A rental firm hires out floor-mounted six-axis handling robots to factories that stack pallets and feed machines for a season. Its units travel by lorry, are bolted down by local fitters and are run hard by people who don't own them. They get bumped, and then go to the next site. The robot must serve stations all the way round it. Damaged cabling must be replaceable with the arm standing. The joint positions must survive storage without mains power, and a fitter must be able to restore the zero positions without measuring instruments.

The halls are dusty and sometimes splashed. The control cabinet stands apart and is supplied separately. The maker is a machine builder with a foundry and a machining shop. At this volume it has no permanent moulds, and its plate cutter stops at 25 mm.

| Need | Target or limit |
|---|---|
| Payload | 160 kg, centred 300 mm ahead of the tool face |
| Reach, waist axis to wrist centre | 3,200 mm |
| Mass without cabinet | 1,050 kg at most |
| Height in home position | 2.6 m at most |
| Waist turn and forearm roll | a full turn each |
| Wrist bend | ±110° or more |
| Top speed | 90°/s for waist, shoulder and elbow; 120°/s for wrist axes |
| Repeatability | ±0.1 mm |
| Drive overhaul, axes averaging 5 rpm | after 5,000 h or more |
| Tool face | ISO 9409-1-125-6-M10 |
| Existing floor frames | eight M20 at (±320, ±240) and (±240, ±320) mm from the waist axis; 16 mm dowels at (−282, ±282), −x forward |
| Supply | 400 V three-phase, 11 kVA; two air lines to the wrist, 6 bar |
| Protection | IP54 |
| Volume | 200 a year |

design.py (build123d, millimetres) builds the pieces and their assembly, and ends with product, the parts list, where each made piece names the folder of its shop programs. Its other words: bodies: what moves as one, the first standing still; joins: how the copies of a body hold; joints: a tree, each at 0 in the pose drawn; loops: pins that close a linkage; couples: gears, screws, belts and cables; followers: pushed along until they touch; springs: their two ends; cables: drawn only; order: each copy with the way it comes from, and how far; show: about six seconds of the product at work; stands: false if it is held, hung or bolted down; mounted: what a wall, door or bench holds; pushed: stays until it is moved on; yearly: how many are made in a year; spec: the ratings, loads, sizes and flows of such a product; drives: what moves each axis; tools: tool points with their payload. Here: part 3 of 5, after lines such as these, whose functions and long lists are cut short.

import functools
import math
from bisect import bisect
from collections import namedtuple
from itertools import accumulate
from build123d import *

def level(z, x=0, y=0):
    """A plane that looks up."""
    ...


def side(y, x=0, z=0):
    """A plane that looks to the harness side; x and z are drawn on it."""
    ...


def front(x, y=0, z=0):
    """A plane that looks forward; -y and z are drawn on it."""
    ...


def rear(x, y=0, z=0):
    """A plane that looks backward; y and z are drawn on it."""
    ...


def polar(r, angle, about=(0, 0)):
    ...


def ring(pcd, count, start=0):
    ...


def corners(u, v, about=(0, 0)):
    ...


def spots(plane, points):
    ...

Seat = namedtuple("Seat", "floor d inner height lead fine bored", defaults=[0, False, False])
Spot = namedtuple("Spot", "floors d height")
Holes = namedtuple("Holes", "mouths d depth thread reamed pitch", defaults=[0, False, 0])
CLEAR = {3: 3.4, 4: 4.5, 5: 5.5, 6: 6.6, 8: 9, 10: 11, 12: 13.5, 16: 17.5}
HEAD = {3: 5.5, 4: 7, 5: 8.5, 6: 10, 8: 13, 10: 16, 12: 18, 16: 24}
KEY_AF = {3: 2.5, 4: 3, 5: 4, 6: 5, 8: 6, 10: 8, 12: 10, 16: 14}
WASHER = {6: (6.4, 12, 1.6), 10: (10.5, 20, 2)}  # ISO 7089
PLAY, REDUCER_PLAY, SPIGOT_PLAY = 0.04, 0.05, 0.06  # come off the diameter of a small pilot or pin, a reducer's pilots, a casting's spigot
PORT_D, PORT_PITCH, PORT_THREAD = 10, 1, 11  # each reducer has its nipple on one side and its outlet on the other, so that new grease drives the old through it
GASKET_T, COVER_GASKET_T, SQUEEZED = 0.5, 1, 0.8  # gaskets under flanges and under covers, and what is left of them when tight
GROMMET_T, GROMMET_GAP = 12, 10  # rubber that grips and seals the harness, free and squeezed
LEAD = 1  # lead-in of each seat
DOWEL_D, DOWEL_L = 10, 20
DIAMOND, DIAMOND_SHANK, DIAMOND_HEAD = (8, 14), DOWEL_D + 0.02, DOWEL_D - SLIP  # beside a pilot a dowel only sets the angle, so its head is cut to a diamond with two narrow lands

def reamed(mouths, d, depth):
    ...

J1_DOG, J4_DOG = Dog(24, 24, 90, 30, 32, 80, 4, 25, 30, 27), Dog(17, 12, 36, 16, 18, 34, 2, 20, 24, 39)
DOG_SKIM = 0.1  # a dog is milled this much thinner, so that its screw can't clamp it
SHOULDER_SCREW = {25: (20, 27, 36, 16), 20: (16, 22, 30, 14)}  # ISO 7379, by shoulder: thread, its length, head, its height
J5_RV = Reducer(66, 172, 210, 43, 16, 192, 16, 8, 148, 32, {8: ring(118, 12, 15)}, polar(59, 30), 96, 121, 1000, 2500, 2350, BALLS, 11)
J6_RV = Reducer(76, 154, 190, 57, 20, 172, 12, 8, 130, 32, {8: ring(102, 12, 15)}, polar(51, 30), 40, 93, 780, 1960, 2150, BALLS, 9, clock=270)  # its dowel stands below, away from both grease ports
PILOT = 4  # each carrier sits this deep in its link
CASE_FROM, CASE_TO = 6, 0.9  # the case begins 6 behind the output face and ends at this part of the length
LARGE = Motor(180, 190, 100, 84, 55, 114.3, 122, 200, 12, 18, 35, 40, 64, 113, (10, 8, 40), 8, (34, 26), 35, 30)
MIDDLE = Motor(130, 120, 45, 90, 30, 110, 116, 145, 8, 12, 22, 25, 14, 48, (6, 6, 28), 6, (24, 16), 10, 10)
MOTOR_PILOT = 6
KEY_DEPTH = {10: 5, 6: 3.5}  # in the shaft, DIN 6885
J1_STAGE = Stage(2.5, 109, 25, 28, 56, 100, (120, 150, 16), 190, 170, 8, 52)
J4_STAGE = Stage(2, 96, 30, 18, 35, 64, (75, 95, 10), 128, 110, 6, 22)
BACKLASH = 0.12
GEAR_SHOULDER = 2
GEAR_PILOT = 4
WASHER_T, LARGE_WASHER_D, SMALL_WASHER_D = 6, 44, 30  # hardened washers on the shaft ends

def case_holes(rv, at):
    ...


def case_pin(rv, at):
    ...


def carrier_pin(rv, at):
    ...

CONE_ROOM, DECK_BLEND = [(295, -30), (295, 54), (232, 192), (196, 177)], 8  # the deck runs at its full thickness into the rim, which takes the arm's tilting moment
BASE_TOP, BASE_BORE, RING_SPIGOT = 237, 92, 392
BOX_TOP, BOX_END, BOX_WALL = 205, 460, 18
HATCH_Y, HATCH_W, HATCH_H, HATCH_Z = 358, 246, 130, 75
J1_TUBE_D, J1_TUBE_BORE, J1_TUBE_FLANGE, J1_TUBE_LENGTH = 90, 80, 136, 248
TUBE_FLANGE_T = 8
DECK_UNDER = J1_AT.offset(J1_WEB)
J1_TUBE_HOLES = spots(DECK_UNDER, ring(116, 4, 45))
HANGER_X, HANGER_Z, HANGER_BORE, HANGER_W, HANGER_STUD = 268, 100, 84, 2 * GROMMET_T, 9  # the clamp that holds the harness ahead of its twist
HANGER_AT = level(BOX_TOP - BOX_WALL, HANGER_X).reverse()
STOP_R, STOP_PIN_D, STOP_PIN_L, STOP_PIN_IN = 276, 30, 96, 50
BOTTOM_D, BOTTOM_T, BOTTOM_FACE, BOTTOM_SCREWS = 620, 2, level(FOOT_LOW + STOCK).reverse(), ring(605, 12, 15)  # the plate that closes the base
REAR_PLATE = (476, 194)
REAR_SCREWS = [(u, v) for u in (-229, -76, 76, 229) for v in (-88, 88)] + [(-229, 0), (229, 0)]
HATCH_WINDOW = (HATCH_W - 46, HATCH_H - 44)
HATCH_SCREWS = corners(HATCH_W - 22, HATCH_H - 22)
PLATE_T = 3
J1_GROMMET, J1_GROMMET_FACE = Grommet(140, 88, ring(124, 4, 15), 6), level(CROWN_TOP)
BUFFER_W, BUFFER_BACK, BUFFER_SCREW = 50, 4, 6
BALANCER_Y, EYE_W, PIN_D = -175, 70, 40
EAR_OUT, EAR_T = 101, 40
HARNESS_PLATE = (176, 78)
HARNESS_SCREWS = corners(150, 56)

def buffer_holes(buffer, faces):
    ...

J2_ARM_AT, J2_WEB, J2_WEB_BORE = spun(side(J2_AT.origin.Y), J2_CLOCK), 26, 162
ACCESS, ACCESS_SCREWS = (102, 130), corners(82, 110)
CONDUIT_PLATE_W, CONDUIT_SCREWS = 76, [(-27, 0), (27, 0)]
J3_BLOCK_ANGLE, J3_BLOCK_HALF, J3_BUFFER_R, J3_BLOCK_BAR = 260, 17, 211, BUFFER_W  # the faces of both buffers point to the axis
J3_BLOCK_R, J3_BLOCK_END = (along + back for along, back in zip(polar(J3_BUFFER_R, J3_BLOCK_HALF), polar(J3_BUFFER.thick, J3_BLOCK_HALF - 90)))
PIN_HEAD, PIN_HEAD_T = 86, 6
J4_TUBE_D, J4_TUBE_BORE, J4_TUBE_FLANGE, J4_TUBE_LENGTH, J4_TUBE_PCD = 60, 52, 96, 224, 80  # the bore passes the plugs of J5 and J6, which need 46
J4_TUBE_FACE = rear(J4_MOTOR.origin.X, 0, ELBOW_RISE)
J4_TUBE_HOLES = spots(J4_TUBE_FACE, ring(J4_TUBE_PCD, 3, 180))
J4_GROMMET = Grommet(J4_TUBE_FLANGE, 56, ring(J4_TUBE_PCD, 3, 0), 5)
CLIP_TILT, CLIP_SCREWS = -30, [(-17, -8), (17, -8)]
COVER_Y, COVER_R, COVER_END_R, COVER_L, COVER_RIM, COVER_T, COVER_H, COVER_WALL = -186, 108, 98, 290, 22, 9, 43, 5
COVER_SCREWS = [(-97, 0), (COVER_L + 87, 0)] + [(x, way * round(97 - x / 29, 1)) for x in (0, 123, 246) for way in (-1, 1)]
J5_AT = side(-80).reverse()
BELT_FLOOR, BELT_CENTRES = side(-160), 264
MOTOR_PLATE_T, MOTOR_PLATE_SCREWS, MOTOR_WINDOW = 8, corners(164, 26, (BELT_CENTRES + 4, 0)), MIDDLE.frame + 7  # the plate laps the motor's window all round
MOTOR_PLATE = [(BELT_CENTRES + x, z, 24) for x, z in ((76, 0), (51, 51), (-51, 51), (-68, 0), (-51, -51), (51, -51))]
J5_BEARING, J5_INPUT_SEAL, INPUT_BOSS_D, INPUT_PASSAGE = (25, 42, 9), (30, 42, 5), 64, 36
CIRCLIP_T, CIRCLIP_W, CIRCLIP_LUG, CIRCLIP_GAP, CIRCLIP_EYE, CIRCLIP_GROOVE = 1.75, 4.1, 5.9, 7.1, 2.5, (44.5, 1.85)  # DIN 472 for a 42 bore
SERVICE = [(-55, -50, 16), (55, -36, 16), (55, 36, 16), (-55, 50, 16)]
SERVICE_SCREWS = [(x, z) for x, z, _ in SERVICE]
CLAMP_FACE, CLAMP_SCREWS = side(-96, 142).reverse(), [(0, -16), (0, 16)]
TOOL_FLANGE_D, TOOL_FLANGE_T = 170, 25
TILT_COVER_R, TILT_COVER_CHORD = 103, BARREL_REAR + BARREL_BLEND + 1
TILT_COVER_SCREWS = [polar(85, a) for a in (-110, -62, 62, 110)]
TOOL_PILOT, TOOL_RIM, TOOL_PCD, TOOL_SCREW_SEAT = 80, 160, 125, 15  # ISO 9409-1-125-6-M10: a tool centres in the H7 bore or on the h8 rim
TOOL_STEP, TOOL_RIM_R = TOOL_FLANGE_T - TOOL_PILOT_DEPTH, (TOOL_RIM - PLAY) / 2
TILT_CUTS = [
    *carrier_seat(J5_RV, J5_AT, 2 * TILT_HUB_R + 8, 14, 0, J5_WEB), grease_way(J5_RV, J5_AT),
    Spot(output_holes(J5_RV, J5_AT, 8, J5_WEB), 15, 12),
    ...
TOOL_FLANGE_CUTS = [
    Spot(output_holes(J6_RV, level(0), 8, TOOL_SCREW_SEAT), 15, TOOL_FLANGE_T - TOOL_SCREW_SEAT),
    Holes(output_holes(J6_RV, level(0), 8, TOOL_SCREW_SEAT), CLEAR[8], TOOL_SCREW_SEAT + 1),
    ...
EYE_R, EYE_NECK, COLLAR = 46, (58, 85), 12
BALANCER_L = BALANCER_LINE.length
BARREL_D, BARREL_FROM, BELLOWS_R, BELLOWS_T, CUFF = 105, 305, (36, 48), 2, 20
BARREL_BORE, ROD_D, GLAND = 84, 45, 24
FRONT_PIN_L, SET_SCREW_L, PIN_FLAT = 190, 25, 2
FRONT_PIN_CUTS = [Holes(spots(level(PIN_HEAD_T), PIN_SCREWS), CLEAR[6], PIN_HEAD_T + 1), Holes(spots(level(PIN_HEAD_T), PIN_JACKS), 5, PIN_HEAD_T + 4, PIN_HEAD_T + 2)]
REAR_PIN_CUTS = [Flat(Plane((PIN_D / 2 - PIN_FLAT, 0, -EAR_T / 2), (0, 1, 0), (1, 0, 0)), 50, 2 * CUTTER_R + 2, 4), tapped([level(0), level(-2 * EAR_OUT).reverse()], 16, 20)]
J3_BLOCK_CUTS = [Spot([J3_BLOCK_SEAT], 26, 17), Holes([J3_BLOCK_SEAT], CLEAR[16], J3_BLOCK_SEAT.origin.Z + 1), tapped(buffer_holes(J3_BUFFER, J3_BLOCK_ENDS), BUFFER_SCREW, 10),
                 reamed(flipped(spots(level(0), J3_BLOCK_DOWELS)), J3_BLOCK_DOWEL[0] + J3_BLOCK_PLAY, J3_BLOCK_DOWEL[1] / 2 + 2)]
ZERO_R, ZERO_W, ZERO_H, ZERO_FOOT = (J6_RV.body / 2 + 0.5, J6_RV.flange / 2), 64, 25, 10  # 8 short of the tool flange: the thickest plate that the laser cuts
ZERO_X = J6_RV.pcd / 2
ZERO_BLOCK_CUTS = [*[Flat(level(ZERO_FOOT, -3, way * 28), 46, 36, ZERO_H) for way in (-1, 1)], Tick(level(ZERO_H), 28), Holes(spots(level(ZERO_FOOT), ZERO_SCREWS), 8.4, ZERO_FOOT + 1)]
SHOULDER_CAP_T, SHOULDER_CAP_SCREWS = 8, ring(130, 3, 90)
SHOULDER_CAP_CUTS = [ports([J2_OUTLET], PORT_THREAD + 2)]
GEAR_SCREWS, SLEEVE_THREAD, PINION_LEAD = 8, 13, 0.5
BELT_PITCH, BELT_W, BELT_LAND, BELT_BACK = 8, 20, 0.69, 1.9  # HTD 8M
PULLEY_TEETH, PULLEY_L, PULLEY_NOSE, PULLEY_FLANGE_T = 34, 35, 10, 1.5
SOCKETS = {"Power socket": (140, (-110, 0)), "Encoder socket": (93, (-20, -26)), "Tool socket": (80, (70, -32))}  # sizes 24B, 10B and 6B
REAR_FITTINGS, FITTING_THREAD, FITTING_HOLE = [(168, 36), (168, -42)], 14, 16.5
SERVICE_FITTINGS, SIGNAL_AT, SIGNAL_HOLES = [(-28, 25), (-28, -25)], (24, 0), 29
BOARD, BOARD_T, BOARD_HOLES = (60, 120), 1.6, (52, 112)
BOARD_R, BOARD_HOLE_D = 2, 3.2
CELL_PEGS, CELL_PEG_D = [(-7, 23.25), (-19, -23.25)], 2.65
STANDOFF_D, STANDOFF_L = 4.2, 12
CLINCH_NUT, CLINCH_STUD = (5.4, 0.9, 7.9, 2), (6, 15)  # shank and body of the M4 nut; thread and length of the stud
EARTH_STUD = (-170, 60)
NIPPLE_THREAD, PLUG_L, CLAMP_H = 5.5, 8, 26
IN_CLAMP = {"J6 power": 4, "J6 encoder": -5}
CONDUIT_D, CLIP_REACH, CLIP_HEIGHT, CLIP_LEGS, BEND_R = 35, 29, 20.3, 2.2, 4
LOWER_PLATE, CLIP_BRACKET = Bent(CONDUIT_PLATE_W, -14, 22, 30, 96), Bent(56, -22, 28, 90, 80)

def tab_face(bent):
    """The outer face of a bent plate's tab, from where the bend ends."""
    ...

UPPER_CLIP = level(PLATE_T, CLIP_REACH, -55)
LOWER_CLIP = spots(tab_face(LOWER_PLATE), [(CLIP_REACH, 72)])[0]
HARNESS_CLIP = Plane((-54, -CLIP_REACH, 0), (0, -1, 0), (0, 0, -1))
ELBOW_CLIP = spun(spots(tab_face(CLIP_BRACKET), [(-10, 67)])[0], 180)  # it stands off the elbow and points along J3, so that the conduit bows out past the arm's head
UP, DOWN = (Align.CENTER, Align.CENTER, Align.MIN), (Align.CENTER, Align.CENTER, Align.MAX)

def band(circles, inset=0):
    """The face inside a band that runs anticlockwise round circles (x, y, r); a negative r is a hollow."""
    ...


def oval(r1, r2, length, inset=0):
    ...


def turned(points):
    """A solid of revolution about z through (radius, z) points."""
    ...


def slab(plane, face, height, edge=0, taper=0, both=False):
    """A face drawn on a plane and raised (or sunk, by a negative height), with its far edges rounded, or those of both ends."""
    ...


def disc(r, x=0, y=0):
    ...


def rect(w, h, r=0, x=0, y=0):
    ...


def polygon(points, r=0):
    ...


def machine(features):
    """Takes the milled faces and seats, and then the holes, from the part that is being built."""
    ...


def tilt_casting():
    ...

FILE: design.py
def make_tilt_body():
    with BuildPart() as tilt:
        add(tilt_casting())
        machine(TILT_CUTS)
    return tilt.part


# ---------------------------------------------------------------- bought drives

SOCKET_BOX, SOCKET_NECK = 10, 12


def socket_planes(motor):
    """The power and brake socket, and the encoder socket: where each plug seats."""
    power, encoder = motor.plugs
    return [Plane((motor.frame / 2 + SOCKET_BOX - 2, 0, -motor.stator - power / 2 - 7), (0, 0, 1), (1, 0, 0)),
            Plane((motor.cap_d / 2 + SOCKET_BOX / 2, 0, -motor.stator - motor.brake - motor.cap / 2), (0, 0, 1), (1, 0, 0))]


def socket(plane, d, side_length, depth):
    return [slab(plane, rect(side_length, side_length, 3), -depth), slab(plane, disc(d / 2), SOCKET_NECK)]


def motor_section(motor):
    """A square with its corners hollowed for the flange screws."""
    half, bolt = motor.frame / 2 - 1, motor.pcd / 2 / math.sqrt(2)
    with BuildSketch() as section_:
        Rectangle(2 * half, 2 * half)
        with Locations(corners(2 * half, 2 * half)):
            RectangleRounded(*[2 * (half - bolt + HEAD[motor.screw] / 2 + 3)] * 2, HEAD[motor.screw] / 2 + 2, mode=Mode.SUBTRACT)
        with PolarLocations(half, 4):
            with Locations((0, -motor.frame / 6), (0, motor.frame / 6)):
                Rectangle(3, 4, mode=Mode.SUBTRACT)
    return section_.face()


def face_groove(bore):
    """Takes an O-ring in a face at z = 0, which seats metal on metal."""
    width, depth = O_RING_GROOVE
    return turned([(bore / 2, 0), (bore / 2, -depth), (bore / 2 + width, -depth), (bore / 2 + width, 0)])


def make_motor_stator(motor):
    gap, journal = 0.28 * motor.frame + 0.5, motor.step_d / 2 + 0.03
    with BuildPart() as stator:
        add(slab(level(0), rect(motor.frame, motor.frame, HEAD[motor.screw] * 0.8), -motor.flange))
        add(slab(level(-motor.flange), motor_section(motor), motor.flange - motor.stator))
        add(turned([(0, 0), ((motor.pilot - PLAY) / 2, 0), ((motor.pilot - PLAY) / 2, MOTOR_PILOT - 0.5), (motor.pilot / 2 - 0.6, MOTOR_PILOT), (0, MOTOR_PILOT)]))
        add(turned([(0, MOTOR_PILOT), (journal, MOTOR_PILOT), (journal, -24), (gap, -24), (gap, 14 - motor.stator), (journal, 14 - motor.stator), (journal, -motor.stator), (0, -motor.stator)]), mode=Mode.SUBTRACT)
        with PolarLocations(motor.pcd / 2, 4, 45):
            Cylinder(CLEAR[motor.screw] / 2, motor.flange, align=DOWN, mode=Mode.SUBTRACT)
        add(face_groove(motor.face_ring), mode=Mode.SUBTRACT)
    return stator.part


def make_motor_brake(motor):
    """Spring-applied brake behind the stator, with the power socket."""
    ribbed = motor.frame == LARGE.frame
    with BuildPart() as brake:
        add(slab(level(-motor.stator), disc(motor.frame / 2 - 2) if ribbed else motor_section(motor), -motor.brake, 4 * ribbed))
        if ribbed:
            with Locations((0, 0, -motor.stator - 12)), PolarLocations(motor.frame / 2 - 2, 24, 7.5):
                Box(4, 5, motor.brake - 28, align=DOWN, mode=Mode.SUBTRACT)
        add(socket(socket_planes(motor)[0], motor.plugs[0], motor.plugs[0] + 12, SOCKET_BOX + 4))
        with Locations((0, 0, -motor.stator)):
            Cylinder(motor.step_d / 2 + 1, motor.brake, align=DOWN, mode=Mode.SUBTRACT)
            with Locations((0, 0, -7)):
                Cylinder(0.33 * motor.frame + 1, 9, align=DOWN, mode=Mode.SUBTRACT)  # the brake disc runs here
    return brake.part


def make_motor_encoder(motor):
    with BuildPart() as encoder:
        add(slab(level(-motor.stator - motor.brake), disc(motor.cap_d / 2), -motor.cap, 4))
        if motor.frame == LARGE.frame:
            with Locations((0, 0, -motor.stator - motor.brake - 6)), PolarLocations(motor.cap_d / 2, 12, 15):
                Box(3, 5, motor.cap - 14, align=DOWN, mode=Mode.SUBTRACT)
        add(socket(socket_planes(motor)[1], motor.plugs[1], motor.plugs[1] + 6, SOCKET_BOX))
        with Locations((0, 0, -motor.stator - motor.brake)):
            Cylinder(motor.cap_d / 2 - 8, motor.cap - 5, align=DOWN, mode=Mode.SUBTRACT)
    return encoder.part


def key_place(motor, shaft=None):
    """The key lies on the shaft's +x side, its middle halfway along the seat."""
    return Plane(((shaft or motor.shaft) / 2 - KEY_DEPTH[motor.key[0]], 0, (motor.step + motor.length) / 2), (0, 0, 1), (1, 0, 0))


def key_outline(motor):
    width, _, length = motor.key
    return band([(way * (length - width) / 2, 0, width / 2) for way in (-1, 1)])


def keyed_end(motor):
    """Keyway and tapped end of a shaft."""
    return [slab(key_place(motor), key_outline(motor), 10), slab(level(motor.length), disc(motor.end_screw / 2), -3 * motor.end_screw)]


def make_motor_rotor(motor):
    """Shaft with magnets, brake disc and code disc."""
    r, step, core, rear, tail = motor.shaft / 2 - 0.01, motor.step_d / 2, 0.28 * motor.frame, -motor.stator, -motor.stator - motor.brake
    with BuildPart() as rotor:
        with BuildSketch(Plane.XZ):
            Polygon((0, motor.length), (r - 1, motor.length), (r, motor.length - 1), (r, motor.step), (step, motor.step), (step, -24.2), (core, -24.2), (core, rear + 14.2), (step, rear + 14.2),
                    (step, rear - 7.5), (0.33 * motor.frame, rear - 7.5), (0.33 * motor.frame, rear - 15.5), (step, rear - 15.5), (step, tail - 4), (5, tail - 4), (5, tail - 10),
                    (motor.cap_d / 2 - 12, tail - 10), (motor.cap_d / 2 - 12, tail - 12), (0, tail - 12), align=None)
        revolve(axis=Axis.Z)
        add(keyed_end(motor), mode=Mode.SUBTRACT)
    return rotor.part


def make_plug(d):
    """Keyed elbow plug with a coupling nut; the cable leaves along x."""
    bend = 0.62 * d
    with BuildPart() as plug:
        add(turned([(d / 2, 0), (d / 2 + 3, 0), (d / 2 + 3, 0.6 * d + 4), (d / 2 - 1, 0.6 * d + 4), (d / 2 - 1, 1.05 * d), (d / 2 + 1.5, 1.05 * d), (d / 2 + 1.5, 1.35 * d), (d / 2 - 1, 1.35 * d),
                    (d / 2 - 1, 1.45 * d), (0, 1.45 * d), (0, SOCKET_NECK + 0.5), (d / 2, SOCKET_NECK + 0.5)]))
        revolve(Face(Wire.make_circle(d / 2 - 1, level(1.45 * d))), Axis((bend, 0, 1.45 * d), (0, 1, 0)), 90)
        add(front(bend, 0, 1.45 * d + bend).reverse().location * turned([(0, 0), (d / 2 - 1, 0), (d / 2 - 1, 0.2 * d), (d / 2, 0.2 * d), (d / 2, 0.55 * d), (0.3 * d, 0.6 * d), (0.24 * d, 1.2 * d), (0, 1.2 * d)]))
    return plug.part


def plug_tail(d):
    return front(1.82 * d, 0, 2.07 * d).reverse()


def bearing_section(rv):
    return round(0.28 * (rv.body - rv.out))


def crank_places(rv):
    return ring((rv.out + rv.bore) / 2 - 8, 3, 30)


def posts(rv):
    return ring(0.55 * (rv.out + rv.bore) - 8, 3, 90), (rv.out - rv.bore) / 12


def make_reducer_case(rv):
    """Ring housing with its flange; the pins are drawn as a plain ring. The output face lies at z = 0, the unit below it."""
    bore, r, end = rv.out / 2 + bearing_section(rv), (rv.body - REDUCER_PLAY) / 2, -CASE_TO * rv.length
    with BuildPart() as case:
        with BuildSketch(Plane.XZ):
            Polygon((bore, -CASE_FROM), (r - 1, -CASE_FROM), (r, -CASE_FROM - 2), (r, rv.thick - rv.seat), (rv.flange / 2, rv.thick - rv.seat), (rv.flange / 2, -rv.seat), (r, -rv.seat),
                    (r, -rv.seat - 4), (o_ring_bore(rv) / 2, -rv.seat - 4), (o_ring_bore(rv) / 2, -rv.seat - 6.8), (r, -rv.seat - 6.8), (r, end + 1), (r - 1, end), (bore, end),
                    (bore, -0.73 * rv.length), (rv.out / 2, -0.73 * rv.length), (rv.out / 2, -0.31 * rv.length), (bore, -0.31 * rv.length), align=None)
        revolve(axis=Axis.Z)
        with Locations(case_holes(rv, level(0))):
            Cylinder(CLEAR[rv.screw] / 2, rv.thick, align=UP, mode=Mode.SUBTRACT)
        add(slab(case_pin(rv, level(0)), disc(DOWEL_D / 2), DOWEL_L / 2), mode=Mode.SUBTRACT)
    return case.part


def output_thread(rv, size):
    return min(round(0.27 * rv.length), 2 * size + 4)


def make_reducer_carrier(rv):
    """Output flange and hold flange, joined by three posts."""
    r, journal, bore, length = (rv.out - REDUCER_PLAY) / 2, (rv.out - bearing_section(rv)) / 2, rv.bore / 2, rv.length
    with BuildPart() as carrier:
        with BuildSketch(Plane.XZ):
            Polygon((bore, 0), (r - 1, 0), (r, -1), (r, (rv.race - 0.31) * length), (journal, (rv.race - 0.31) * length), (journal, -0.31 * length), (bore, -0.31 * length), align=None)
            Polygon((bore, -0.73 * length), (journal, -0.73 * length), (journal, -(0.73 + rv.race) * length), (r, -(0.73 + rv.race) * length), (r, -length), (bore, -length), align=None)
        revolve(axis=Axis.Z)
        with Locations((0, 0, -0.31 * length)), Locations(posts(rv)[0]):
            Cylinder(posts(rv)[1], 0.42 * length, align=DOWN)
        with Locations((0, 0, -0.73 * length)), Locations(crank_places(rv)):
            Cylinder(posts(rv)[1] * 0.7, 0.22 * length, align=DOWN, mode=Mode.SUBTRACT)
        add([face_groove(rv.face_ring), slab(carrier_pin(rv, level(0)), disc(DOWEL_D / 2), -DOWEL_L / 2)], mode=Mode.SUBTRACT)
        for size, points in rv.outputs.items():
            with Locations(points):
                Cylinder(size / 2, output_thread(rv, size), align=DOWN, mode=Mode.SUBTRACT)
    return carrier.part


def make_reducer_bearings(rv):
    """The two main bearings, which carry the joint."""
    inner, outer = (rv.out - bearing_section(rv)) / 2 + 0.03, rv.out / 2 + bearing_section(rv)
    with BuildPart() as bearings:
        with BuildSketch(Plane.XZ):
            with Locations([((inner + outer) / 2, (z - way * rv.race / 2) * rv.length + way * 0.02) for z, way in ((-0.31, -1), (-0.73, 1))]):
                Rectangle(outer - inner, rv.race * rv.length - 0.04)
        revolve(axis=Axis.Z)
    return bearings.part


ECCENTRIC = 1.5


def make_reducer_discs(rv):
    """Two cycloid discs, half a turn apart, drawn without their lobes"""
    with BuildPart() as discs:
        for z, way in ((-0.43, 1), (-0.58, -1)):
            with BuildSketch(level(z * rv.length, way * ECCENTRIC)):
                Circle(rv.out / 2 - ECCENTRIC - 0.3)
                Circle(rv.bore / 2 + ECCENTRIC, mode=Mode.SUBTRACT)
                with Locations(posts(rv)[0]):
                    Circle(posts(rv)[1] + ECCENTRIC + 0.5, mode=Mode.SUBTRACT)
                with Locations(crank_places(rv)):
                    Circle(posts(rv)[1], mode=Mode.SUBTRACT)
            extrude(amount=-0.13 * rv.length)
    return discs.part


def make_reducer_cranks(rv):
    """Three crankshafts, each with its spur gear and two eccentrics."""
    with BuildPart() as cranks:
        with Locations(crank_places(rv)):
            with Locations((0, 0, -0.32 * rv.length)):
                Cylinder(math.hypot(*crank_places(rv)[0]) - rv.bore / 2, 0.09 * rv.length, align=DOWN)
                Cylinder(posts(rv)[1] * 0.7, 0.63 * rv.length, align=DOWN)
            with Locations((ECCENTRIC, 0, -0.43 * rv.length), (-ECCENTRIC, 0, -0.58 * rv.length)):
                Cylinder(posts(rv)[1], 0.13 * rv.length, align=DOWN)
    return cranks.part


LIP_GRIP = 0.3


def reducer_seal(rv):
    return rv.out, rv.out + 2 * bearing_section(rv), round(0.06 * rv.length)


def make_lip_seal(size):
    """Rotary shaft seal (shaft, bore, width); its lip is drawn as it stands free."""
    r, h, w = size[0] / 2, (size[1] - size[0]) / 2, size[2]
    with BuildPart() as seal:
        with BuildSketch(Plane.XZ):
            Polygon(*[(r + a * h if a else r - LIP_GRIP, b * w) for a, b in ((0.93, 0), (1, 0.1), (1, 1), (0.72, 1), (0.72, 0.28), (0.36, 0.28), (0.36, 0.95), (0.2, 0.95), (0, 0.72), (0.2, 0.28), (0.22, 0))], align=None)
        revolve(axis=Axis.Z)
    return seal.part


O_RING_CORD, O_RING_GROOVE, O_RING_AT = 2, (2.8, 1.6), 5.4


def o_ring_bore(rv):
    return round(rv.body - 2 * O_RING_GROOVE[1], 1)


def make_o_ring(bore):
    with BuildPart() as o_ring:
        Torus((bore + O_RING_CORD) / 2, O_RING_CORD / 2)
    return o_ring.part


INPUT_GRIP = 15


def hub_keyway(motor):
    """Width of a hub's keyway, and how far its floor lies from the axis."""
    return motor.key[0] + 0.02, motor.shaft / 2 - KEY_DEPTH[motor.key[0]] + motor.key[1] + 0.3


def make_input_gear(rv, motor, gap):
    """A reducer's input gear on the motor's shaft; gap: from the motor's flange to the output face. Teeth not drawn."""
    r, floor, end = rv.bore / 2 - 1, motor.length + 1, gap - 0.32 * rv.length
    with BuildPart() as gear:
        with BuildSketch(Plane.XZ):
            Polygon((motor.shaft / 2, motor.step), (r, motor.step), (r, end - 1), (r - 1, end), (HEAD[motor.end_screw] / 2 + 1, end), (HEAD[motor.end_screw] / 2 + 1, floor + INPUT_GRIP),
                    (CLEAR[motor.end_screw] / 2, floor + INPUT_GRIP), (CLEAR[motor.end_screw] / 2, floor), (motor.shaft / 2, floor), align=None)
        revolve(axis=Axis.Z)
        width, far = hub_keyway(motor)
        with Locations((far / 2, 0, motor.step)):
            Box(far, width, floor - motor.step, align=UP, mode=Mode.SUBTRACT)
    return gear.part


def make_j5_input_gear():
    """The input gear of J5 with its long shank, which ends like the motor's shaft. Teeth not drawn."""
    m, shoulder, end = MIDDLE, MIDDLE.step - 2 * J5_BEARING[2], J5_AT.origin.Y - 0.32 * J5_RV.length - BELT_FLOOR.origin.Y
    r, seat, gear = m.shaft / 2 - 0.01, J5_BEARING[0] / 2 + 0.005, J5_INPUT_SEAL[0] / 2
    with BuildPart() as shaft:
        with BuildSketch(Plane.XZ):
            Polygon((0, m.length), (r - 1, m.length), (r, m.length - 1), (r, m.step - 0.2), (seat, m.step - 0.2), (seat, shoulder), (gear - 0.5, shoulder), (gear, shoulder - 1.5), (gear, 1 - end), (gear - 1, -end), (0, -end), align=None)
        revolve(axis=Axis.Z)
        add(keyed_end(m), mode=Mode.SUBTRACT)
    return shaft.part


def make_input_sleeve(rv, stage, gap):
    """The hollow input of a reducer, with the flange for the centre gear; gap: from that gear to the output face."""
    flange, start = (stage.flange - PLAY) / 2, 0.32 * rv.length - gap
    with BuildPart() as sleeve:
        with BuildSketch(Plane.XZ):
            Polygon((stage.bore / 2, start), (rv.bore / 2 - 1, start), (rv.bore / 2 - 1, rv.length + 1 - gap), (flange, rv.length + 1 - gap), (flange, GEAR_PILOT - 1), (flange - 1, GEAR_PILOT),
                    (stage.bore / 2, GEAR_PILOT), align=None)
        revolve(axis=Axis.Z)
        with Locations((0, 0, GEAR_PILOT)), PolarLocations(stage.pcd / 2, GEAR_SCREWS):
            Cylinder(stage.screw / 2, SLEEVE_THREAD, align=DOWN, mode=Mode.SUBTRACT)
    return sleeve.part


def make_bearing_inner(size):
    with BuildPart() as inner:
        Cylinder(size[0] / 2 + 0.15 * (size[1] - size[0]), size[2], align=UP)
        Cylinder(size[0] / 2, size[2], align=UP, mode=Mode.SUBTRACT)
        chamfer(inner.edges().filter_by(GeomType.CIRCLE).sort_by(SortBy.RADIUS)[:2], 0.4)
    return inner.part


def make_bearing_outer(size):
    with BuildPart() as outer:
        Cylinder(size[1] / 2, size[2], align=UP)
        chamfer(outer.edges().filter_by(GeomType.CIRCLE), 0.4)
        Cylinder(size[0] / 2 + 0.15 * (size[1] - size[0]) + 0.03, size[2], align=UP, mode=Mode.SUBTRACT)
    return outer.part


def make_key(motor):
    with BuildPart() as key:
        extrude(key_outline(motor), amount=motor.key[1], dir=(0, 0, 1))
    return key.part


def make_pulley():
    """Flanged HTD 8M pulley with a nose that bears on the shaft's shoulder or bearing."""
    r, start = PULLEY_TEETH * BELT_PITCH / math.tau - BELT_LAND, PULLEY_NOSE + PULLEY_FLANGE_T
    with BuildSketch() as groove:
        Polygon((0.5, 2.75), (-3.6, 2.58), (-3.6, -2.58), (0.5, -2.75), align=None)
        fillet(groove.vertices().sort_by(Axis.X)[:2], 2.5)
    with BuildPart() as pulley:
        with BuildSketch(level(start)):
            Circle(r)
            with PolarLocations(r, PULLEY_TEETH):
                add(groove.sketch, mode=Mode.SUBTRACT)
        extrude(amount=PULLEY_L - start - PULLEY_FLANGE_T)
        with Locations((0, 0, PULLEY_NOSE), (0, 0, PULLEY_L - PULLEY_FLANGE_T)):
            Cylinder(r + 3.7, PULLEY_FLANGE_T, align=UP)
        Cylinder(14.8, PULLEY_NOSE, align=UP)
        with BuildSketch():
            add(keyed_bore(MIDDLE))
        extrude(amount=PULLEY_L, mode=Mode.SUBTRACT)
    return pulley.part


def make_belt():
    """Endless toothed belt round two equal pulleys, at the origin and at BELT_CENTRES."""
    r = PULLEY_TEETH * BELT_PITCH / math.tau
    half_loop = BELT_CENTRES + math.pi * r

    def point(s, h):
        s, far = s % half_loop, s % (2 * half_loop) >= half_loop
        x, y = (s, r + h) if s < BELT_CENTRES else polar(r + h, 90 - math.degrees((s - BELT_CENTRES) / r), (BELT_CENTRES, 0))
        return (BELT_CENTRES - x, -y) if far else (x, y)

    tooth = [(-2.9, 0), (-2.2, 1.9), (-1, 3.2), (1, 3.2), (2.2, 1.9), (2.9, 0)]
    with BuildPart() as belt:
        with BuildSketch(level(-BELT_W / 2)):
            add(oval(r + BELT_BACK, r + BELT_BACK, BELT_CENTRES))
            Polygon(*[point(k * BELT_PITCH + u, -BELT_LAND - depth) for k in range(round(2 * half_loop / BELT_PITCH)) for u, depth in tooth][::-1], align=None, mode=Mode.SUBTRACT)
        extrude(amount=BELT_W)
    return belt.part


# ---------------------------------------------------------------- the balancer (origin: its rear pin, z toward the front pin)


def eye(z, way):
    """A pin eye on the axis at z, with its neck toward the barrel; its bearing is drawn as a plain bore"""
    with BuildPart() as part:
        add([slab(side(EYE_W / 2, 0, z), disc(EYE_R), EYE_W, 3, both=True), slab(level(z), rect(62, EYE_W - 10, 14), way * EYE_NECK[way < 0])])
        add(slab(side(EYE_W / 2, 0, z), disc(PIN_D / 2), EYE_W), mode=Mode.SUBTRACT)
    return part.part


def make_balancer_rear_eye():
    with BuildPart() as part:
        add([eye(0, 1), slab(level(EYE_NECK[0]), disc(BELLOWS_R[0] + 6), COLLAR)])
    return part.part


def make_balancer_front_eye():
    return eye(BALANCER_L, -1)


def make_balancer_rod():
    piston = BARREL_FROM + GLAND + 3
    with BuildPart() as rod:
        add(turned([(0, EYE_NECK[0] + COLLAR), (ROD_D / 2 - 0.03, EYE_NECK[0] + COLLAR), (ROD_D / 2 - 0.03, piston), (BARREL_BORE / 2 - 0.03, piston), (BARREL_BORE / 2 - 0.03, piston + 30), (0, piston + 30)]))
    return rod.part


def make_balancer_barrel():
    end, cuff, bead = BALANCER_L - EYE_NECK[1], BARREL_FROM + CUFF, BARREL_D / 2 + BELLOWS_T + 1
    with BuildPart() as barrel:
        add(turned([(ROD_D / 2, BARREL_FROM), (BARREL_D / 2, BARREL_FROM), (BARREL_D / 2, cuff), (bead, cuff), (bead, cuff + 2), (BARREL_D / 2, cuff + 5), (BARREL_D / 2, end - 12),
                    (BARREL_D / 2 - 12, end), (0, end), (0, end - 20), (BARREL_BORE / 2, end - 20),
                    (BARREL_BORE / 2, BARREL_FROM + GLAND), (ROD_D / 2, BARREL_FROM + GLAND)]))
    return barrel.part


def make_bellows():
    start, end, folds = EYE_NECK[0] + COLLAR, BARREL_FROM - 4, 11
    inside = [(BELLOWS_R[0] + 6, EYE_NECK[0] + 2), (BELLOWS_R[0] + 6, start), *[(BELLOWS_R[k % 2], start + 4 + (end - start - 4) * k / (2 * folds - 1)) for k in range(2 * folds)],
              (BARREL_D / 2, BARREL_FROM), (BARREL_D / 2, BARREL_FROM + CUFF)]
    with BuildPart() as bellows:
        add(turned(inside + [(r + BELLOWS_T, z) for r, z in inside[::-1]]))
    return bellows.part


def make_bellows_clamp():
    r = BARREL_D / 2 + BELLOWS_T
    with BuildPart() as clamp:
        Cylinder(r + 1, 12, align=DOWN)
        with Locations((r + 4, 0, 0)):
            Box(9, 22, 12, align=DOWN)
        Cylinder(r, 12, align=DOWN, mode=Mode.SUBTRACT)
    return clamp.part


# ---------------------------------------------------------------- gears and turned pieces


def gear_outline(module, teeth):
    """Involute teeth of 20 degrees; the first stands on the x axis."""
    pitch, pressure = module * teeth / 2, math.radians(20)
    base, tip, root = pitch * math.cos(pressure), pitch + module, pitch - 1.25 * module
    involute = lambda r: (lambda a: math.tan(a) - a)(math.acos(min(base / r, 1)))
    half = lambda r: math.degrees((math.pi * module / 2 - BACKLASH) / (2 * pitch) + involute(pitch) - involute(r))
    radii, edges = (max(base, root), pitch - 0.15 * module, tip), []
    for k in range(teeth):
        up, down = ([polar(r, 360 * k / teeth + way * half(r)) for r in radii] for way in (-1, 1))
        foot = [polar(root, 360 * k / teeth + way * half(root)) for way in (-1, 1)]
        edges += [Edge.make_three_point_arc(*up), Edge.make_line(up[-1], down[-1]), Edge.make_three_point_arc(*down[::-1]), Edge.make_line(foot[1], polar(root, 360 * (k + 1) / teeth - half(root)))]
        edges += [Edge.make_line(foot[0], up[0]), Edge.make_line(down[0], foot[1])] if base > root else []
    return Face(Wire(edges))


def gear_holes(stage):
    seat = stage.width - stage.screw - 1
    return [Spot(spots(level(seat), ring(stage.pcd, GEAR_SCREWS)), HEAD[stage.screw] + 2, stage.screw + 1), Holes(spots(level(seat), ring(stage.pcd, GEAR_SCREWS)), CLEAR[stage.screw], seat - GEAR_PILOT + 0.5)]


def gear_profile(stage, rim, stock=0):
    """Half section: the recess for the reducer's sleeve below, the bearing's seat above. Both are ground; stock: what is left on them."""
    recess, seat, shoulder, bore = stage.flange / 2 - stock, stage.bearing[0] / 2 + 0.01 + stock, stage.bearing[0] / 2 + 2.5, stage.bore / 2
    step = stage.width + GEAR_SHOULDER
    top = step + stage.bearing[2] - 0.5
    return [(bore, GEAR_PILOT), (recess, GEAR_PILOT), (recess, LEAD + stock), (recess + LEAD + stock, 0), (rim, 0), (rim, stage.width), (shoulder, stage.width), (shoulder, step),
            (seat, step), (seat, top - LEAD - stock), (seat - LEAD - stock, top), (bore, top)]


def centre_gear(stage):
    root = stage.module * (stage.gear / 2 - 1.25)
    with BuildPart() as gear:
        with BuildSketch(Plane.XZ):
            Polygon(*gear_profile(stage, root - 0.5), align=None)
        revolve(axis=Axis.Z)
        with BuildSketch():
            add(gear_outline(stage.module, stage.gear))
            Circle(root - 1, mode=Mode.SUBTRACT)
        extrude(amount=stage.width)
        machine(gear_holes(stage))
    return gear.part


def make_j1_gear():
    return centre_gear(J1_STAGE)


def make_j4_gear():
    return centre_gear(J4_STAGE)


def keyed_bore(motor):
    width, far = hub_keyway(motor)
    with BuildSketch() as bore:
        Circle(motor.shaft / 2)
        with Locations((far / 2, 0)):
            Rectangle(far, width)
    return bore.face()


def pinion(stage, motor):
    with BuildPart() as gear:
        extrude(gear_outline(stage.module, stage.pinion), amount=stage.pinion_length, dir=(0, 0, 1))
        add([slab(level(0), keyed_bore(motor), stage.pinion_length), turned([(0, 0), (motor.shaft / 2 + PINION_LEAD, 0), (motor.shaft / 2, PINION_LEAD), (0, PINION_LEAD)])], mode=Mode.SUBTRACT)
    return gear.part


def make_j1_pinion():
    return pinion(J1_STAGE, LARGE)


def make_j4_pinion():
    return pinion(J4_STAGE, MIDDLE)


def guard_tube_holes(holes, face, size):
    return Holes(spots(level(0).reverse(), [tuple(face.to_local_coords(p.origin))[:2] for p in holes]), CLEAR[size], TUBE_FLANGE_T + 1)


J1_TUBE_CUTS = [guard_tube_holes(J1_TUBE_HOLES, DECK_UNDER, 6)]
J4_TUBE_CUTS = [guard_tube_holes(J4_TUBE_HOLES, J4_TUBE_FACE, 5), Holes(spots(level(0).reverse(), J4_GROMMET.screws), J4_GROMMET.screw, TUBE_FLANGE_T + 4, TUBE_FLANGE_T + 2)]


def guard_tube_profile(d, bore, flange, length, pilot):
    """Keeps the harness off the gears; both mouths are flared."""
    r, t = (d - PLAY) / 2, TUBE_FLANGE_T
    collar = [(pilot / 2, t), (pilot / 2, 2 * t), (r, 2 * t + 1)] if pilot > d else [(r, t)]
    return [(bore / 2 + 2, 0), (flange / 2, 0), (flange / 2, t), *collar, (r, length - 3), (r - 1, length), (bore / 2 + 1.5, length), (bore / 2, length - 1.5), (bore / 2, 2)]


PIN_R = (PIN_D - PLAY) / 2
J1_TUBE_PROFILE = guard_tube_profile(J1_TUBE_D, J1_TUBE_BORE, J1_TUBE_FLANGE, J1_TUBE_LENGTH, BASE_BORE - 0.1)
J4_TUBE_PROFILE = guard_tube_profile(J4_TUBE_D, J4_TUBE_BORE, J4_TUBE_FLANGE, J4_TUBE_LENGTH, J4_TUBE_D)
STOP_PIN_R = STOP_PIN_D / 2 + 0.025  # ground, for a press fit
FRONT_PIN_PROFILE = [(0, -FRONT_PIN_L), (PIN_R - 1.5, -FRONT_PIN_L), (PIN_R, 3 - FRONT_PIN_L), (PIN_R, 0), (PIN_HEAD / 2, 0), (PIN_HEAD / 2, PIN_HEAD_T - 1), (PIN_HEAD / 2 - 1, PIN_HEAD_T), (0, PIN_HEAD_T)]
REAR_PIN_PROFILE = [(0, -2 * EAR_OUT), (PIN_R - LEAD, -2 * EAR_OUT), (PIN_R, LEAD - 2 * EAR_OUT), (PIN_R, -LEAD), (PIN_R - LEAD, 0), (0, 0)]
TOOL_FLANGE_PROFILE = [(0, 0), (J6_RV.out / 2, 0), (J6_RV.out / 2, LEAD - PILOT), (J6_RV.out / 2 + LEAD, -PILOT), (TOOL_FLANGE_D / 2 - 1, -PILOT), (TOOL_FLANGE_D / 2, 1 - PILOT),
                       (TOOL_FLANGE_D / 2, TOOL_STEP - 1), (TOOL_FLANGE_D / 2 - 1, TOOL_STEP), (TOOL_RIM_R, TOOL_STEP), (TOOL_RIM_R, TOOL_FLANGE_T - LEAD), (TOOL_RIM_R - LEAD, TOOL_FLANGE_T),
                       (TOOL_PILOT / 2 + LEAD, TOOL_FLANGE_T), (TOOL_PILOT / 2, TOOL_FLANGE_T - LEAD),
                       (TOOL_PILOT / 2, TOOL_STEP), (0, TOOL_STEP)]


def turned_piece(profile, cuts):
    with BuildPart() as piece:
        with BuildSketch(Plane.XZ):
            Polygon(*profile, align=None)
        revolve(axis=Axis.Z)
        machine(cuts)
    return piece.part


def make_j1_guard_tube():
    return turned_piece(J1_TUBE_PROFILE, J1_TUBE_CUTS)


def make_j4_guard_tube():
    return turned_piece(J4_TUBE_PROFILE, J4_TUBE_CUTS)


def stop_pin_profile(stock=0):
    r, lead = STOP_PIN_R + stock, LEAD + stock
    return [(0, 0), (r - lead, 0), (r, lead), (r, STOP_PIN_L - lead), (r - lead, STOP_PIN_L), (0, STOP_PIN_L)]


def make_stop_pin():
    return turned_piece(stop_pin_profile(), [])


def make_front_pin():
    return turned_piece(FRONT_PIN_PROFILE, FRONT_PIN_CUTS)


def make_rear_pin():
    """Tapped at both ends for a puller; the set screw bears on a flat."""
    return turned_piece(REAR_PIN_PROFILE, REAR_PIN_CUTS)


def washer_profile(d, motor, spigot=0):
    """spigot: how far it reaches into the hub, toward the end of the shaft."""
    hole, r = CLEAR[motor.end_screw] / 2, motor.shaft / 2 - 0.25
    under = [(hole, -spigot), (r - 0.5, -spigot), (r, 0.5 - spigot), (r, 0)] if spigot else [(hole, 0)]
    return [*under, (d / 2, 0), (d / 2, WASHER_T), (hole, WASHER_T)]


LARGE_WASHER_PROFILE = washer_profile(LARGE_WASHER_D, LARGE, LARGE.step + J1_STAGE.pinion_length - LARGE.length - 1)
SMALL_WASHER_PROFILE = washer_profile(SMALL_WASHER_D, MIDDLE)


def make_large_washer():
    return turned_piece(LARGE_WASHER_PROFILE, [])


def make_small_washer():
    return turned_piece(SMALL_WASHER_PROFILE, [])


def make_tool_flange():
    return turned_piece(TOOL_FLANGE_PROFILE, TOOL_FLANGE_CUTS)


# ---------------------------------------------------------------- milled blocks


def dog_plan(dog):
    """From the pivot to the post, along x."""
    return [(0, 0, dog.tail), (dog.arm, 0, dog.nose)]


def swinging_dog(dog):
    with BuildPart() as part:
        extrude(band(dog_plan(dog)), amount=dog.thick - DOG_SKIM, dir=(0, 0, 1))
        with Locations((dog.arm, 0, 0)):
            Cylinder(dog.post / 2, dog.height, align=UP)
        fillet(part.faces().filter_by(Plane.XY).sort_by(Axis.Z)[1].inner_wires()[0].edges(), dog.root)
        Cylinder(dog.pivot / 2, dog.thick, align=UP, mode=Mode.SUBTRACT)
    return part.part


def make_j1_dog():
    return swinging_dog(J1_DOG)


def make_j4_dog():
    return swinging_dog(J4_DOG)


def j3_block_blank():
    """A square bar with mitred ends."""
    half, slope = J3_BLOCK_BAR / 2, math.tan(math.radians(J3_BLOCK_HALF))
    return slab(level(0), polygon([(way * (J3_BLOCK_END + slope * y), y) for way, y in ((1, -half), (1, half), (-1, half), (-1, -half))]), J3_BLOCK_BAR)


def make_j3_stop_block():
    with BuildPart() as block:
        add(j3_block_blank())
        machine(J3_BLOCK_CUTS)
    return block.part


def zero_block_blank():
    """Follows the flange of the J6 reducer."""
    with BuildPart() as blank:
        with BuildSketch():
            with Locations((-ZERO_X, 0)):
                Circle(ZERO_R[1])
                Circle(ZERO_R[0], mode=Mode.SUBTRACT)
            Rectangle(ZERO_X, ZERO_W, mode=Mode.INTERSECT)
        extrude(amount=ZERO_H)
    return blank.part


def make_zero_block():
    """The pointer by which J6 is mastered, with its engraved tick."""
    with BuildPart() as block:
        add(zero_block_blank())
        machine(ZERO_BLOCK_CUTS)
    return block.part


# ---------------------------------------------------------------- laser-cut plates


def plate(outline, thickness, holes=(), windows=(), cuts=()):
    """holes: (points, diameter) that the laser cuts; cuts: what is drilled or milled afterwards."""
    with BuildPart() as part:
        with BuildSketch():
            add(outline)
            for points, d in holes:
                with Locations(points):
                    Circle(d / 2, mode=Mode.SUBTRACT)
            for window in windows:
                add(window, mode=Mode.SUBTRACT)
        extrude(amount=thickness)
        machine(cuts)
    return part.part


def through(points, size, thickness):
    return Holes(spots(level(thickness), points), size, thickness + 6, thickness + 4)


def socket_screws(length, at):
    return corners(32, length - 10, at)


def clinch_holes(mouths, d):
    return reamed(mouths, d, PLATE_T + 2)


def clip_holes(at):
    return [clinch_holes([at], CLINCH_STUD[0])]

SOCKET_SCREWS = [p for length, at in SOCKETS.values() for p in socket_screws(length, at)]
STANDOFFS = corners(*BOARD_HOLES[::-1])
REAR_PLATE_CUTS = [clinch_holes(spots(level(PLATE_T), SOCKET_SCREWS), CLINCH_NUT[0]), clinch_holes([level(PLATE_T, *EARTH_STUD)], CLINCH_STUD[0])]
HATCH_CUTS = [clinch_holes(spots(level(PLATE_T), STANDOFFS), STANDOFF_D)]
SERVICE_CUTS = [through(corners(SIGNAL_HOLES, SIGNAL_HOLES, SIGNAL_AT), 3, PLATE_T)]
MOTOR_PLATE_CUTS = [Seat(level(-0.5, BELT_CENTRES), MIDDLE.pilot, MIDDLE.pilot - 22, MOTOR_PLATE_T + 1),
                    through([polar(MIDDLE.pcd / 2, a, (BELT_CENTRES, 0)) for a in range(45, 360, 90)], MIDDLE.screw, MOTOR_PLATE_T)]


def make_rear_plate(cuts=REAR_PLATE_CUTS):
    return plate(rect(*REAR_PLATE, 4), PLATE_T, [(REAR_SCREWS, CLEAR[6]), (REAR_FITTINGS, FITTING_HOLE)], [rect(35, length - 28, 3, *at) for length, at in SOCKETS.values()], cuts)


def make_hatch_cover(cuts=HATCH_CUTS):
    """Carries the battery board, so that four screws give the cell free."""
    return plate(rect(HATCH_W, HATCH_H, 5), PLATE_T, [(HATCH_SCREWS, CLEAR[6])], cuts=cuts)


def make_harness_plate(cuts=clip_holes(HARNESS_CLIP)):
    return plate(rect(*HARNESS_PLATE, 5), PLATE_T, [(HARNESS_SCREWS, CLEAR[6])], cuts=cuts)


def make_access_plate():
    return plate(rect(*ACCESS, 9), PLATE_T, [(ACCESS_SCREWS, CLEAR[6])])


def make_service_plate(cuts=SERVICE_CUTS):
    return plate(band(SERVICE), PLATE_T, [(SERVICE_SCREWS, CLEAR[5]), ([SIGNAL_AT], 24), (SERVICE_FITTINGS, FITTING_HOLE)], cuts=cuts)


def make_tilt_cover():
    return plate((disc(TILT_COVER_R) - rect(200, 300, 0, TILT_COVER_CHORD - 100)).face(), PLATE_T, [(TILT_COVER_SCREWS, CLEAR[5])])


def make_shoulder_cap(cuts=SHOULDER_CAP_CUTS):
    """Closes the bore of the J2 reducer, and carries its grease outlet."""
    return plate(disc(J2_WEB_BORE / 2 - 2), SHOULDER_CAP_T, [(SHOULDER_CAP_SCREWS, CLEAR[6])], cuts=cuts)


def make_bottom_plate():
    return plate(disc(BOTTOM_D / 2), BOTTOM_T, [(BOTTOM_SCREWS, CLEAR[5])])


def make_motor_plate(cuts=MOTOR_PLATE_CUTS):
    """Its slots let the belt be tightened."""
    return plate(band(MOTOR_PLATE), MOTOR_PLATE_T, [([(BELT_CENTRES, 0)], MIDDLE.pilot - 2)], [band([(x - 1.5, y, 3.3), (x + 1.5, y, 3.3)]) for x, y in MOTOR_PLATE_SCREWS], cuts)


def make_upper_conduit_plate(cuts=clip_holes(UPPER_CLIP)):
    return plate(rect(CONDUIT_PLATE_W, 120, 5, 0, -44), PLATE_T, [(CONDUIT_SCREWS, CLEAR[6])], cuts=cuts)


def bent_plate(bent, screws, clip):
    """A foot with screw holes, and a tab that is bent back from it and carries a clip."""
    with BuildPart() as part:
        with BuildSketch():
            add(rect(bent.width, bent.bend - bent.start, 0, 0, (bent.bend + bent.start) / 2))
            with Locations(screws):
                Circle(CLEAR[6] / 2, mode=Mode.SUBTRACT)
        extrude(amount=PLATE_T)
        revolve(part.faces().sort_by(Axis.Y)[-1], Axis((0, bent.bend, -BEND_R), (-1, 0, 0)), bent.angle)
        add(slab(tab_face(bent), rect(bent.width, bent.tab, 0, 0, bent.tab / 2), -PLATE_T))
        machine(clip_holes(clip))
    return part.part


def make_lower_conduit_plate():
    return bent_plate(LOWER_PLATE, CONDUIT_SCREWS, LOWER_CLIP)


def make_clip_bracket():
    return bent_plate(CLIP_BRACKET, CLIP_SCREWS, ELBOW_CLIP)


def make_battery_board():
    return plate(rect(*BOARD, BOARD_R), BOARD_T, [(corners(*BOARD_HOLES), BOARD_HOLE_D), (CELL_PEGS, CELL_PEG_D)])


# ---------------------------------------------------------------- gaskets and grommets


def tube_gasket(flange, bore, holes):
    return plate(disc(flange / 2), GASKET_T, [([(0, 0)], bore + 1), ([tuple(p.origin)[:2] for p in holes.mouths], holes.d)])


def make_j1_tube_gasket():
    return tube_gasket(J1_TUBE_FLANGE, BASE_BORE, J1_TUBE_CUTS[0])


def make_j4_tube_gasket():
    return tube_gasket(J4_TUBE_FLANGE, J4_TUBE_D, J4_TUBE_CUTS[0])


def make_cover_gasket():
    return plate(oval(COVER_R, COVER_END_R, COVER_L, 0.5), COVER_GASKET_T, [(COVER_SCREWS, CLEAR[5])], [oval(COVER_R, COVER_END_R, COVER_L, COVER_RIM - 3)])


def make_rear_gasket():
    return plate(rect(*REAR_PLATE, 4), COVER_GASKET_T, [(REAR_SCREWS, CLEAR[6])], [rect(*(side_ - 2 * BOX_WALL for side_ in REAR_PLATE), 6)])


def make_hatch_gasket():
    return plate(rect(HATCH_W, HATCH_H, 5), COVER_GASKET_T, [(HATCH_SCREWS, CLEAR[6])], [rect(*HATCH_WINDOW, 12)])


def make_bottom_gasket():
    return plate(disc(BOTTOM_D / 2), COVER_GASKET_T, [(BOTTOM_SCREWS, CLEAR[5]), ([(0, 0)], 2 * CONE_ROOM[0][0])])


# The lines of the harness: diameter, the axis by whose motor it leaves the bundle, and its place in the bundle
Line = namedtuple("Line", "d leaves place")
LINES = {"J1 power": Line(10, 1, polar(24, -100)), "J1 encoder": Line(5, 1, polar(22, -68)), "J2 power": Line(12, 1, polar(24, 16)), "J2 encoder": Line(5, 1, polar(22, 52)),
         "J3 power": Line(12, 3, (0, 0)), **{name: Line(d, leaves, polar(11, angle)) for name, d, leaves, angle in (
             ("J3 encoder", 5, 3, 0), ("J4 power", 7, 3, 35), ("J4 encoder", 5, 3, 70), ("J5 power", 7, 5, 105), ("J5 encoder", 5, 5, 140), ("J6 power", 7, 5, 175), ("J6 encoder", 5, 5, 210),
             ("tool", 6, 5, 243), ("air 1", 8, 5, 281), ("air 2", 8, 5, 324))}}
SPREAD = 1.35  # in a grommet the lines lie this much farther apart
INSERT_D = HANGER_BORE + 2


def rubber_holes(points, d):
    return Holes(spots(level(GROMMET_T), points), d, GROMMET_T + 1)


def line_holes(frame, axis):
    """Holes for the lines that pass an axis, on a face that is turned by frame against the bundle. A knife cut leads from the rim to each"""
    return [rubber_holes([tuple(frame.from_local_coords(Vector(line.place) * SPREAD))[:2]], line.d) for line in LINES.values() if line.leaves >= axis]


def make_harness_insert():
    """Two of them fill the clamp in the base, which squeezes them round the lines."""
    return plate(disc(INSERT_D / 2), GROMMET_T, cuts=INSERT_CUTS)


def make_j1_grommet():
    return plate(disc(J1_GROMMET.d / 2), GROMMET_T, cuts=J1_GROMMET_CUTS)


def make_j4_grommet():
    """One at each end of the twist; the larger holes clear the heads of the guard tube's screws."""
    return plate(disc(J4_GROMMET.d / 2), GROMMET_T, cuts=J4_GROMMET_CUTS)


def grommet_ring(grommet):
    """Squeezes a grommet; the lines go in through its gap."""
    with BuildSketch() as outline:
        Circle(grommet.d / 2)
        Circle(grommet.bore / 2, mode=Mode.SUBTRACT)
        with Locations((-grommet.d / 2, 0)):
            Rectangle(grommet.d, 13, mode=Mode.SUBTRACT)
    return plate(outline.face(), PLATE_T, [(grommet.screws, CLEAR[grommet.screw])])


def make_j1_grommet_ring():
    return grommet_ring(J1_GROMMET)


def make_j4_grommet_ring():
    return grommet_ring(J4_GROMMET)


# ---------------------------------------------------------------- standard parts


@functools.cache
def make_cap_screw(d, length):
    with BuildPart() as screw:
        add(turned([(0, -length), (d / 2 - 0.5, -length), (d / 2, 0.5 - length), (d / 2, 0), (HEAD[d] / 2, 0), (HEAD[d] / 2, 0.9 * d), (HEAD[d] / 2 - 0.1 * d, d), (0, d)]))
        with BuildSketch(level(d)):
            RegularPolygon(KEY_AF[d] / 2, 6, major_radius=False)
        extrude(amount=-0.55 * d, mode=Mode.SUBTRACT)
    return screw.part


def headless_screw(d, length, depth):
    with BuildPart() as screw:
        Cylinder(d / 2, length, align=DOWN)
        with BuildSketch():
            RegularPolygon(d / 4, 6, major_radius=False)
        extrude(amount=-depth, mode=Mode.SUBTRACT)
    return screw.part


def make_set_screw():
    return headless_screw(10, SET_SCREW_L, 6)


def make_outlet_plug():
    """Its taper is drawn parallel"""
    return headless_screw(PORT_D, PLUG_L, 4)


def make_shoulder_screw(dog):
    """The shoulder is 0.2 longer than its name, so that what it holds can turn."""
    d, length = dog.pivot, dog.sunk + dog.thick + 0.2
    (thread, thread_length, head, height), r = SHOULDER_SCREW[d], (d - PLAY) / 2
    with BuildPart() as screw:
        add(turned([(0, -thread_length), (thread / 2, -thread_length), (thread / 2, 0), (r, 0), (r, length), (head / 2, length), (head / 2, length + height), (0, length + height)]))
        with BuildSketch(level(length + height)):
            RegularPolygon(d / 4, 6, major_radius=False)
        extrude(amount=-0.4 * d, mode=Mode.SUBTRACT)
    return screw.part


def make_dowel(d, length):
    with BuildPart() as dowel:
        Cylinder(d / 2, length, align=UP)
        chamfer(dowel.edges().filter_by(GeomType.CIRCLE), 1)
    return dowel.part


def make_diamond_dowel():
    """A round shank to press in, and a head whose lands lie on y."""
    with BuildPart() as dowel:
        add(make_dowel(DIAMOND_SHANK, DOWEL_L))
        with BuildSketch(level(DOWEL_L / 2)):
            Circle(DOWEL_D)
            with BuildSketch(mode=Mode.SUBTRACT):
                Circle(DIAMOND_HEAD / 2)
                Polygon(*[polar(DIAMOND[k % 2] / 2, 90 * k) for k in range(4)], align=None, mode=Mode.INTERSECT)
        extrude(amount=DOWEL_L / 2, mode=Mode.SUBTRACT)
    return dowel.part


def make_grease_nipple():
    with BuildPart() as nipple:
        add([turned([(0, -NIPPLE_THREAD), (5, -NIPPLE_THREAD), (5, 0), (3, 0), (3, 3), (2.45, 4.4), (2.45, 5.8), (3.25, 6.8), (3.25, 7.9), (1.6, 10.5), (0, 10.5)])])
        with BuildSketch():
            RegularPolygon(5.5, 6, major_radius=False)
        extrude(amount=3)
    return nipple.part


def make_washer(d):
    bore, outside, thickness = WASHER[d]
    with BuildPart() as washer:
        Cylinder(outside / 2, thickness, align=UP)
        Cylinder(bore / 2, thickness, align=UP, mode=Mode.SUBTRACT)
    return washer.part


def make_buffer(size):
    """Its screws bear on the steel back, well below the face."""
    with BuildPart() as buffer:
        add(slab(level(0), rect(size.length, BUFFER_W, 2), size.thick, 1))
        with Locations(buffer_holes(size, [level(BUFFER_BACK)])):
            Cylinder(HEAD[BUFFER_SCREW] / 2 + 0.5, size.thick, align=UP, mode=Mode.SUBTRACT)
            Cylinder(CLEAR[BUFFER_SCREW] / 2, BUFFER_BACK, align=DOWN, mode=Mode.SUBTRACT)
    return buffer.part


def make_circlip():
    outer = CIRCLIP_GROOVE[0] / 2
    with BuildPart() as circlip:
        with BuildSketch():
            Circle(outer)
            with Locations((0, -0.2 * CIRCLIP_W)):  # it thins toward its lugs
                Circle(outer - 0.8 * CIRCLIP_W, mode=Mode.SUBTRACT)
            with Locations((0, CIRCLIP_LUG / 2 - outer + 1)):
                RectangleRounded(CIRCLIP_GAP + 4 * CIRCLIP_EYE, CIRCLIP_LUG - 1, 1)
            Circle(outer, mode=Mode.INTERSECT)
            Rectangle(CIRCLIP_GAP, outer + 1, align=(Align.CENTER, Align.MAX), mode=Mode.SUBTRACT)
            with Locations([(way * (CIRCLIP_GAP / 2 + CIRCLIP_EYE), CIRCLIP_LUG / 2 - outer + 1) for way in (-1, 1)]):
                Circle(CIRCLIP_EYE / 2, mode=Mode.SUBTRACT)
        extrude(amount=CIRCLIP_T)
    return circlip.part


def make_air_fitting():
    with BuildPart() as fitting:
        with BuildSketch():
            RegularPolygon(11, 6, major_radius=False)
        extrude(amount=7)
        add([slab(level(0), disc(8), -FITTING_THREAD), slab(level(7), disc(8.5), 9, 2)])
        Cylinder(4, 60, mode=Mode.SUBTRACT)
    return fitting.part


def make_heavy_socket(length):
    """Bulkhead housing with its insert and two locking levers."""
    with BuildPart() as part:
        add([slab(level(0), rect(43, length, 3), 4), slab(level(4), rect(38, length - 22, 5), 24), slab(level(0), rect(33, length - 30, 3), -16)])
        add(slab(level(28), rect(31, length - 30, 3), -14), mode=Mode.SUBTRACT)
        for way in (-1, 1):
            lever = band([(way * (length / 2 - 26), 12, 7), (way * (length / 2 + 6), 36, 4), (way * (length / 2 - 22), 38, 4)][::way])
            add([slab(rear(20), lever, 2), slab(rear(-20), lever, -2), *[slab(rear(-21), disc(3, way * along, high), 42) for along, high in ((length / 2 + 6, 36), (length / 2 - 26, 9))]])
        with Locations(socket_screws(length, (0, 0))):
            Cylinder(CLEAR[4] / 2, 4, align=UP, mode=Mode.SUBTRACT)
    return part.part


def make_signal_socket():
    with BuildPart() as part:
        add([slab(level(0), rect(38, 38, 3), 3), slab(level(-10), disc(11.5), 25)])
        add(slab(level(15), disc(9.5), -8), mode=Mode.SUBTRACT)
        with Locations(corners(SIGNAL_HOLES, SIGNAL_HOLES)):
            Cylinder(CLEAR[3] / 2, 3, align=UP, mode=Mode.SUBTRACT)
    return part.part


def make_cable_clamp():
    """Two shells with a groove for each lead of J6, drawn shut."""
    with BuildPart() as clamp:
        add(slab(level(0), rect(20, 44, 4), CLAMP_H, 2))
        add([slab(rear(-10, y, CLAMP_H / 2), disc(LINES[name].d / 2), 20) for name, y in IN_CLAMP.items()], mode=Mode.SUBTRACT)
        with Locations(CLAMP_SCREWS):
            Cylinder(CLEAR[5] / 2, CLAMP_H, align=UP, mode=Mode.SUBTRACT)
    return clamp.part


def make_harness_clamp():
    """Two shells on a stud; the origin lies under its collar, the harness runs along x."""
    drop, r = HANGER_AT.origin.Z - HANGER_Z, HANGER_BORE / 2
    with BuildPart() as clamp:
        with BuildSketch():
            RegularPolygon(HEAD[8] / 2, 6, major_radius=False)
        extrude(amount=6)
        add(slab(level(-HANGER_STUD), disc(4), HANGER_STUD + drop))
        with BuildSketch(rear(0, 0, drop)):
            Circle(r + 5)
            Rectangle(2 * r + 40, 8)
        extrude(amount=HANGER_W / 2, both=True)
        with Locations((0, r + 12, drop + 4), (0, -r - 12, drop + 4)):
            Cylinder(HEAD[6] / 2, 5, align=UP)
        add(slab(rear(-HANGER_W / 2, 0, drop), disc(r), HANGER_W), mode=Mode.SUBTRACT)
    return clamp.part


def make_conduit_clamp():
    """Rubber-lined clip; the origin lies under its screw, the conduit runs along y."""
    with BuildPart() as clip:
        add([slab(side(7.5, -CLIP_REACH, CLIP_HEIGHT), disc(CLIP_HEIGHT), 15), slab(level(0, 3.75 - CLIP_REACH / 2), rect(CLIP_REACH + 7.5, 15), CLIP_LEGS)])
        add([slab(side(8, -CLIP_REACH, CLIP_HEIGHT), disc(CONDUIT_D / 2), 16), slab(level(0), disc(3.2), 5)], mode=Mode.SUBTRACT)
    return clip.part


def make_nut(d, flats, height, insert=0):
    """A hexagon nut; insert: the height of a nylon collar."""
    with BuildPart() as nut:
        with BuildSketch():
            RegularPolygon(flats / 2, 6, major_radius=False)
        extrude(amount=height)
        if insert:
            Cylinder(0.47 * flats, height + insert, align=UP)
        Cylinder(d / 2, height + insert, align=UP, mode=Mode.SUBTRACT)
    return nut.part


def make_clinch_nut():
    shank, depth, body, height = CLINCH_NUT
    with BuildPart() as nut:
        add(turned([(2, -depth), (shank / 2, -depth), (shank / 2, 0), (body / 2, 0), (body / 2, height), (2, height)]))
    return nut.part


def make_clinch_stud():
    with BuildPart() as stud:
        Cylinder(CLINCH_STUD[0] / 2, CLINCH_STUD[1], align=UP)
        chamfer(stud.edges().sort_by(Axis.Z)[-1], 0.6)
    return stud.part


def make_standoff():
    with BuildPart() as standoff:
        Cylinder(STANDOFF_D / 2, STANDOFF_L, align=UP)
        Cylinder(1.5, STANDOFF_L, align=UP, mode=Mode.SUBTRACT)
    return standoff.part


def make_ring_terminal():
    with BuildPart() as terminal:
        add([slab(level(0), oval(6, 3, 14), 1), slab(rear(12, 0, 3), disc(3), 10)])
        Cylinder(3.2, 4, mode=Mode.SUBTRACT)
    return terminal.part


# ---------------------------------------------------------------- where everything sits


def at(place, planes):
    return [Plane(place * p.location) for p in planes]


def on(place, plane):
    return at(place, [plane])[0]
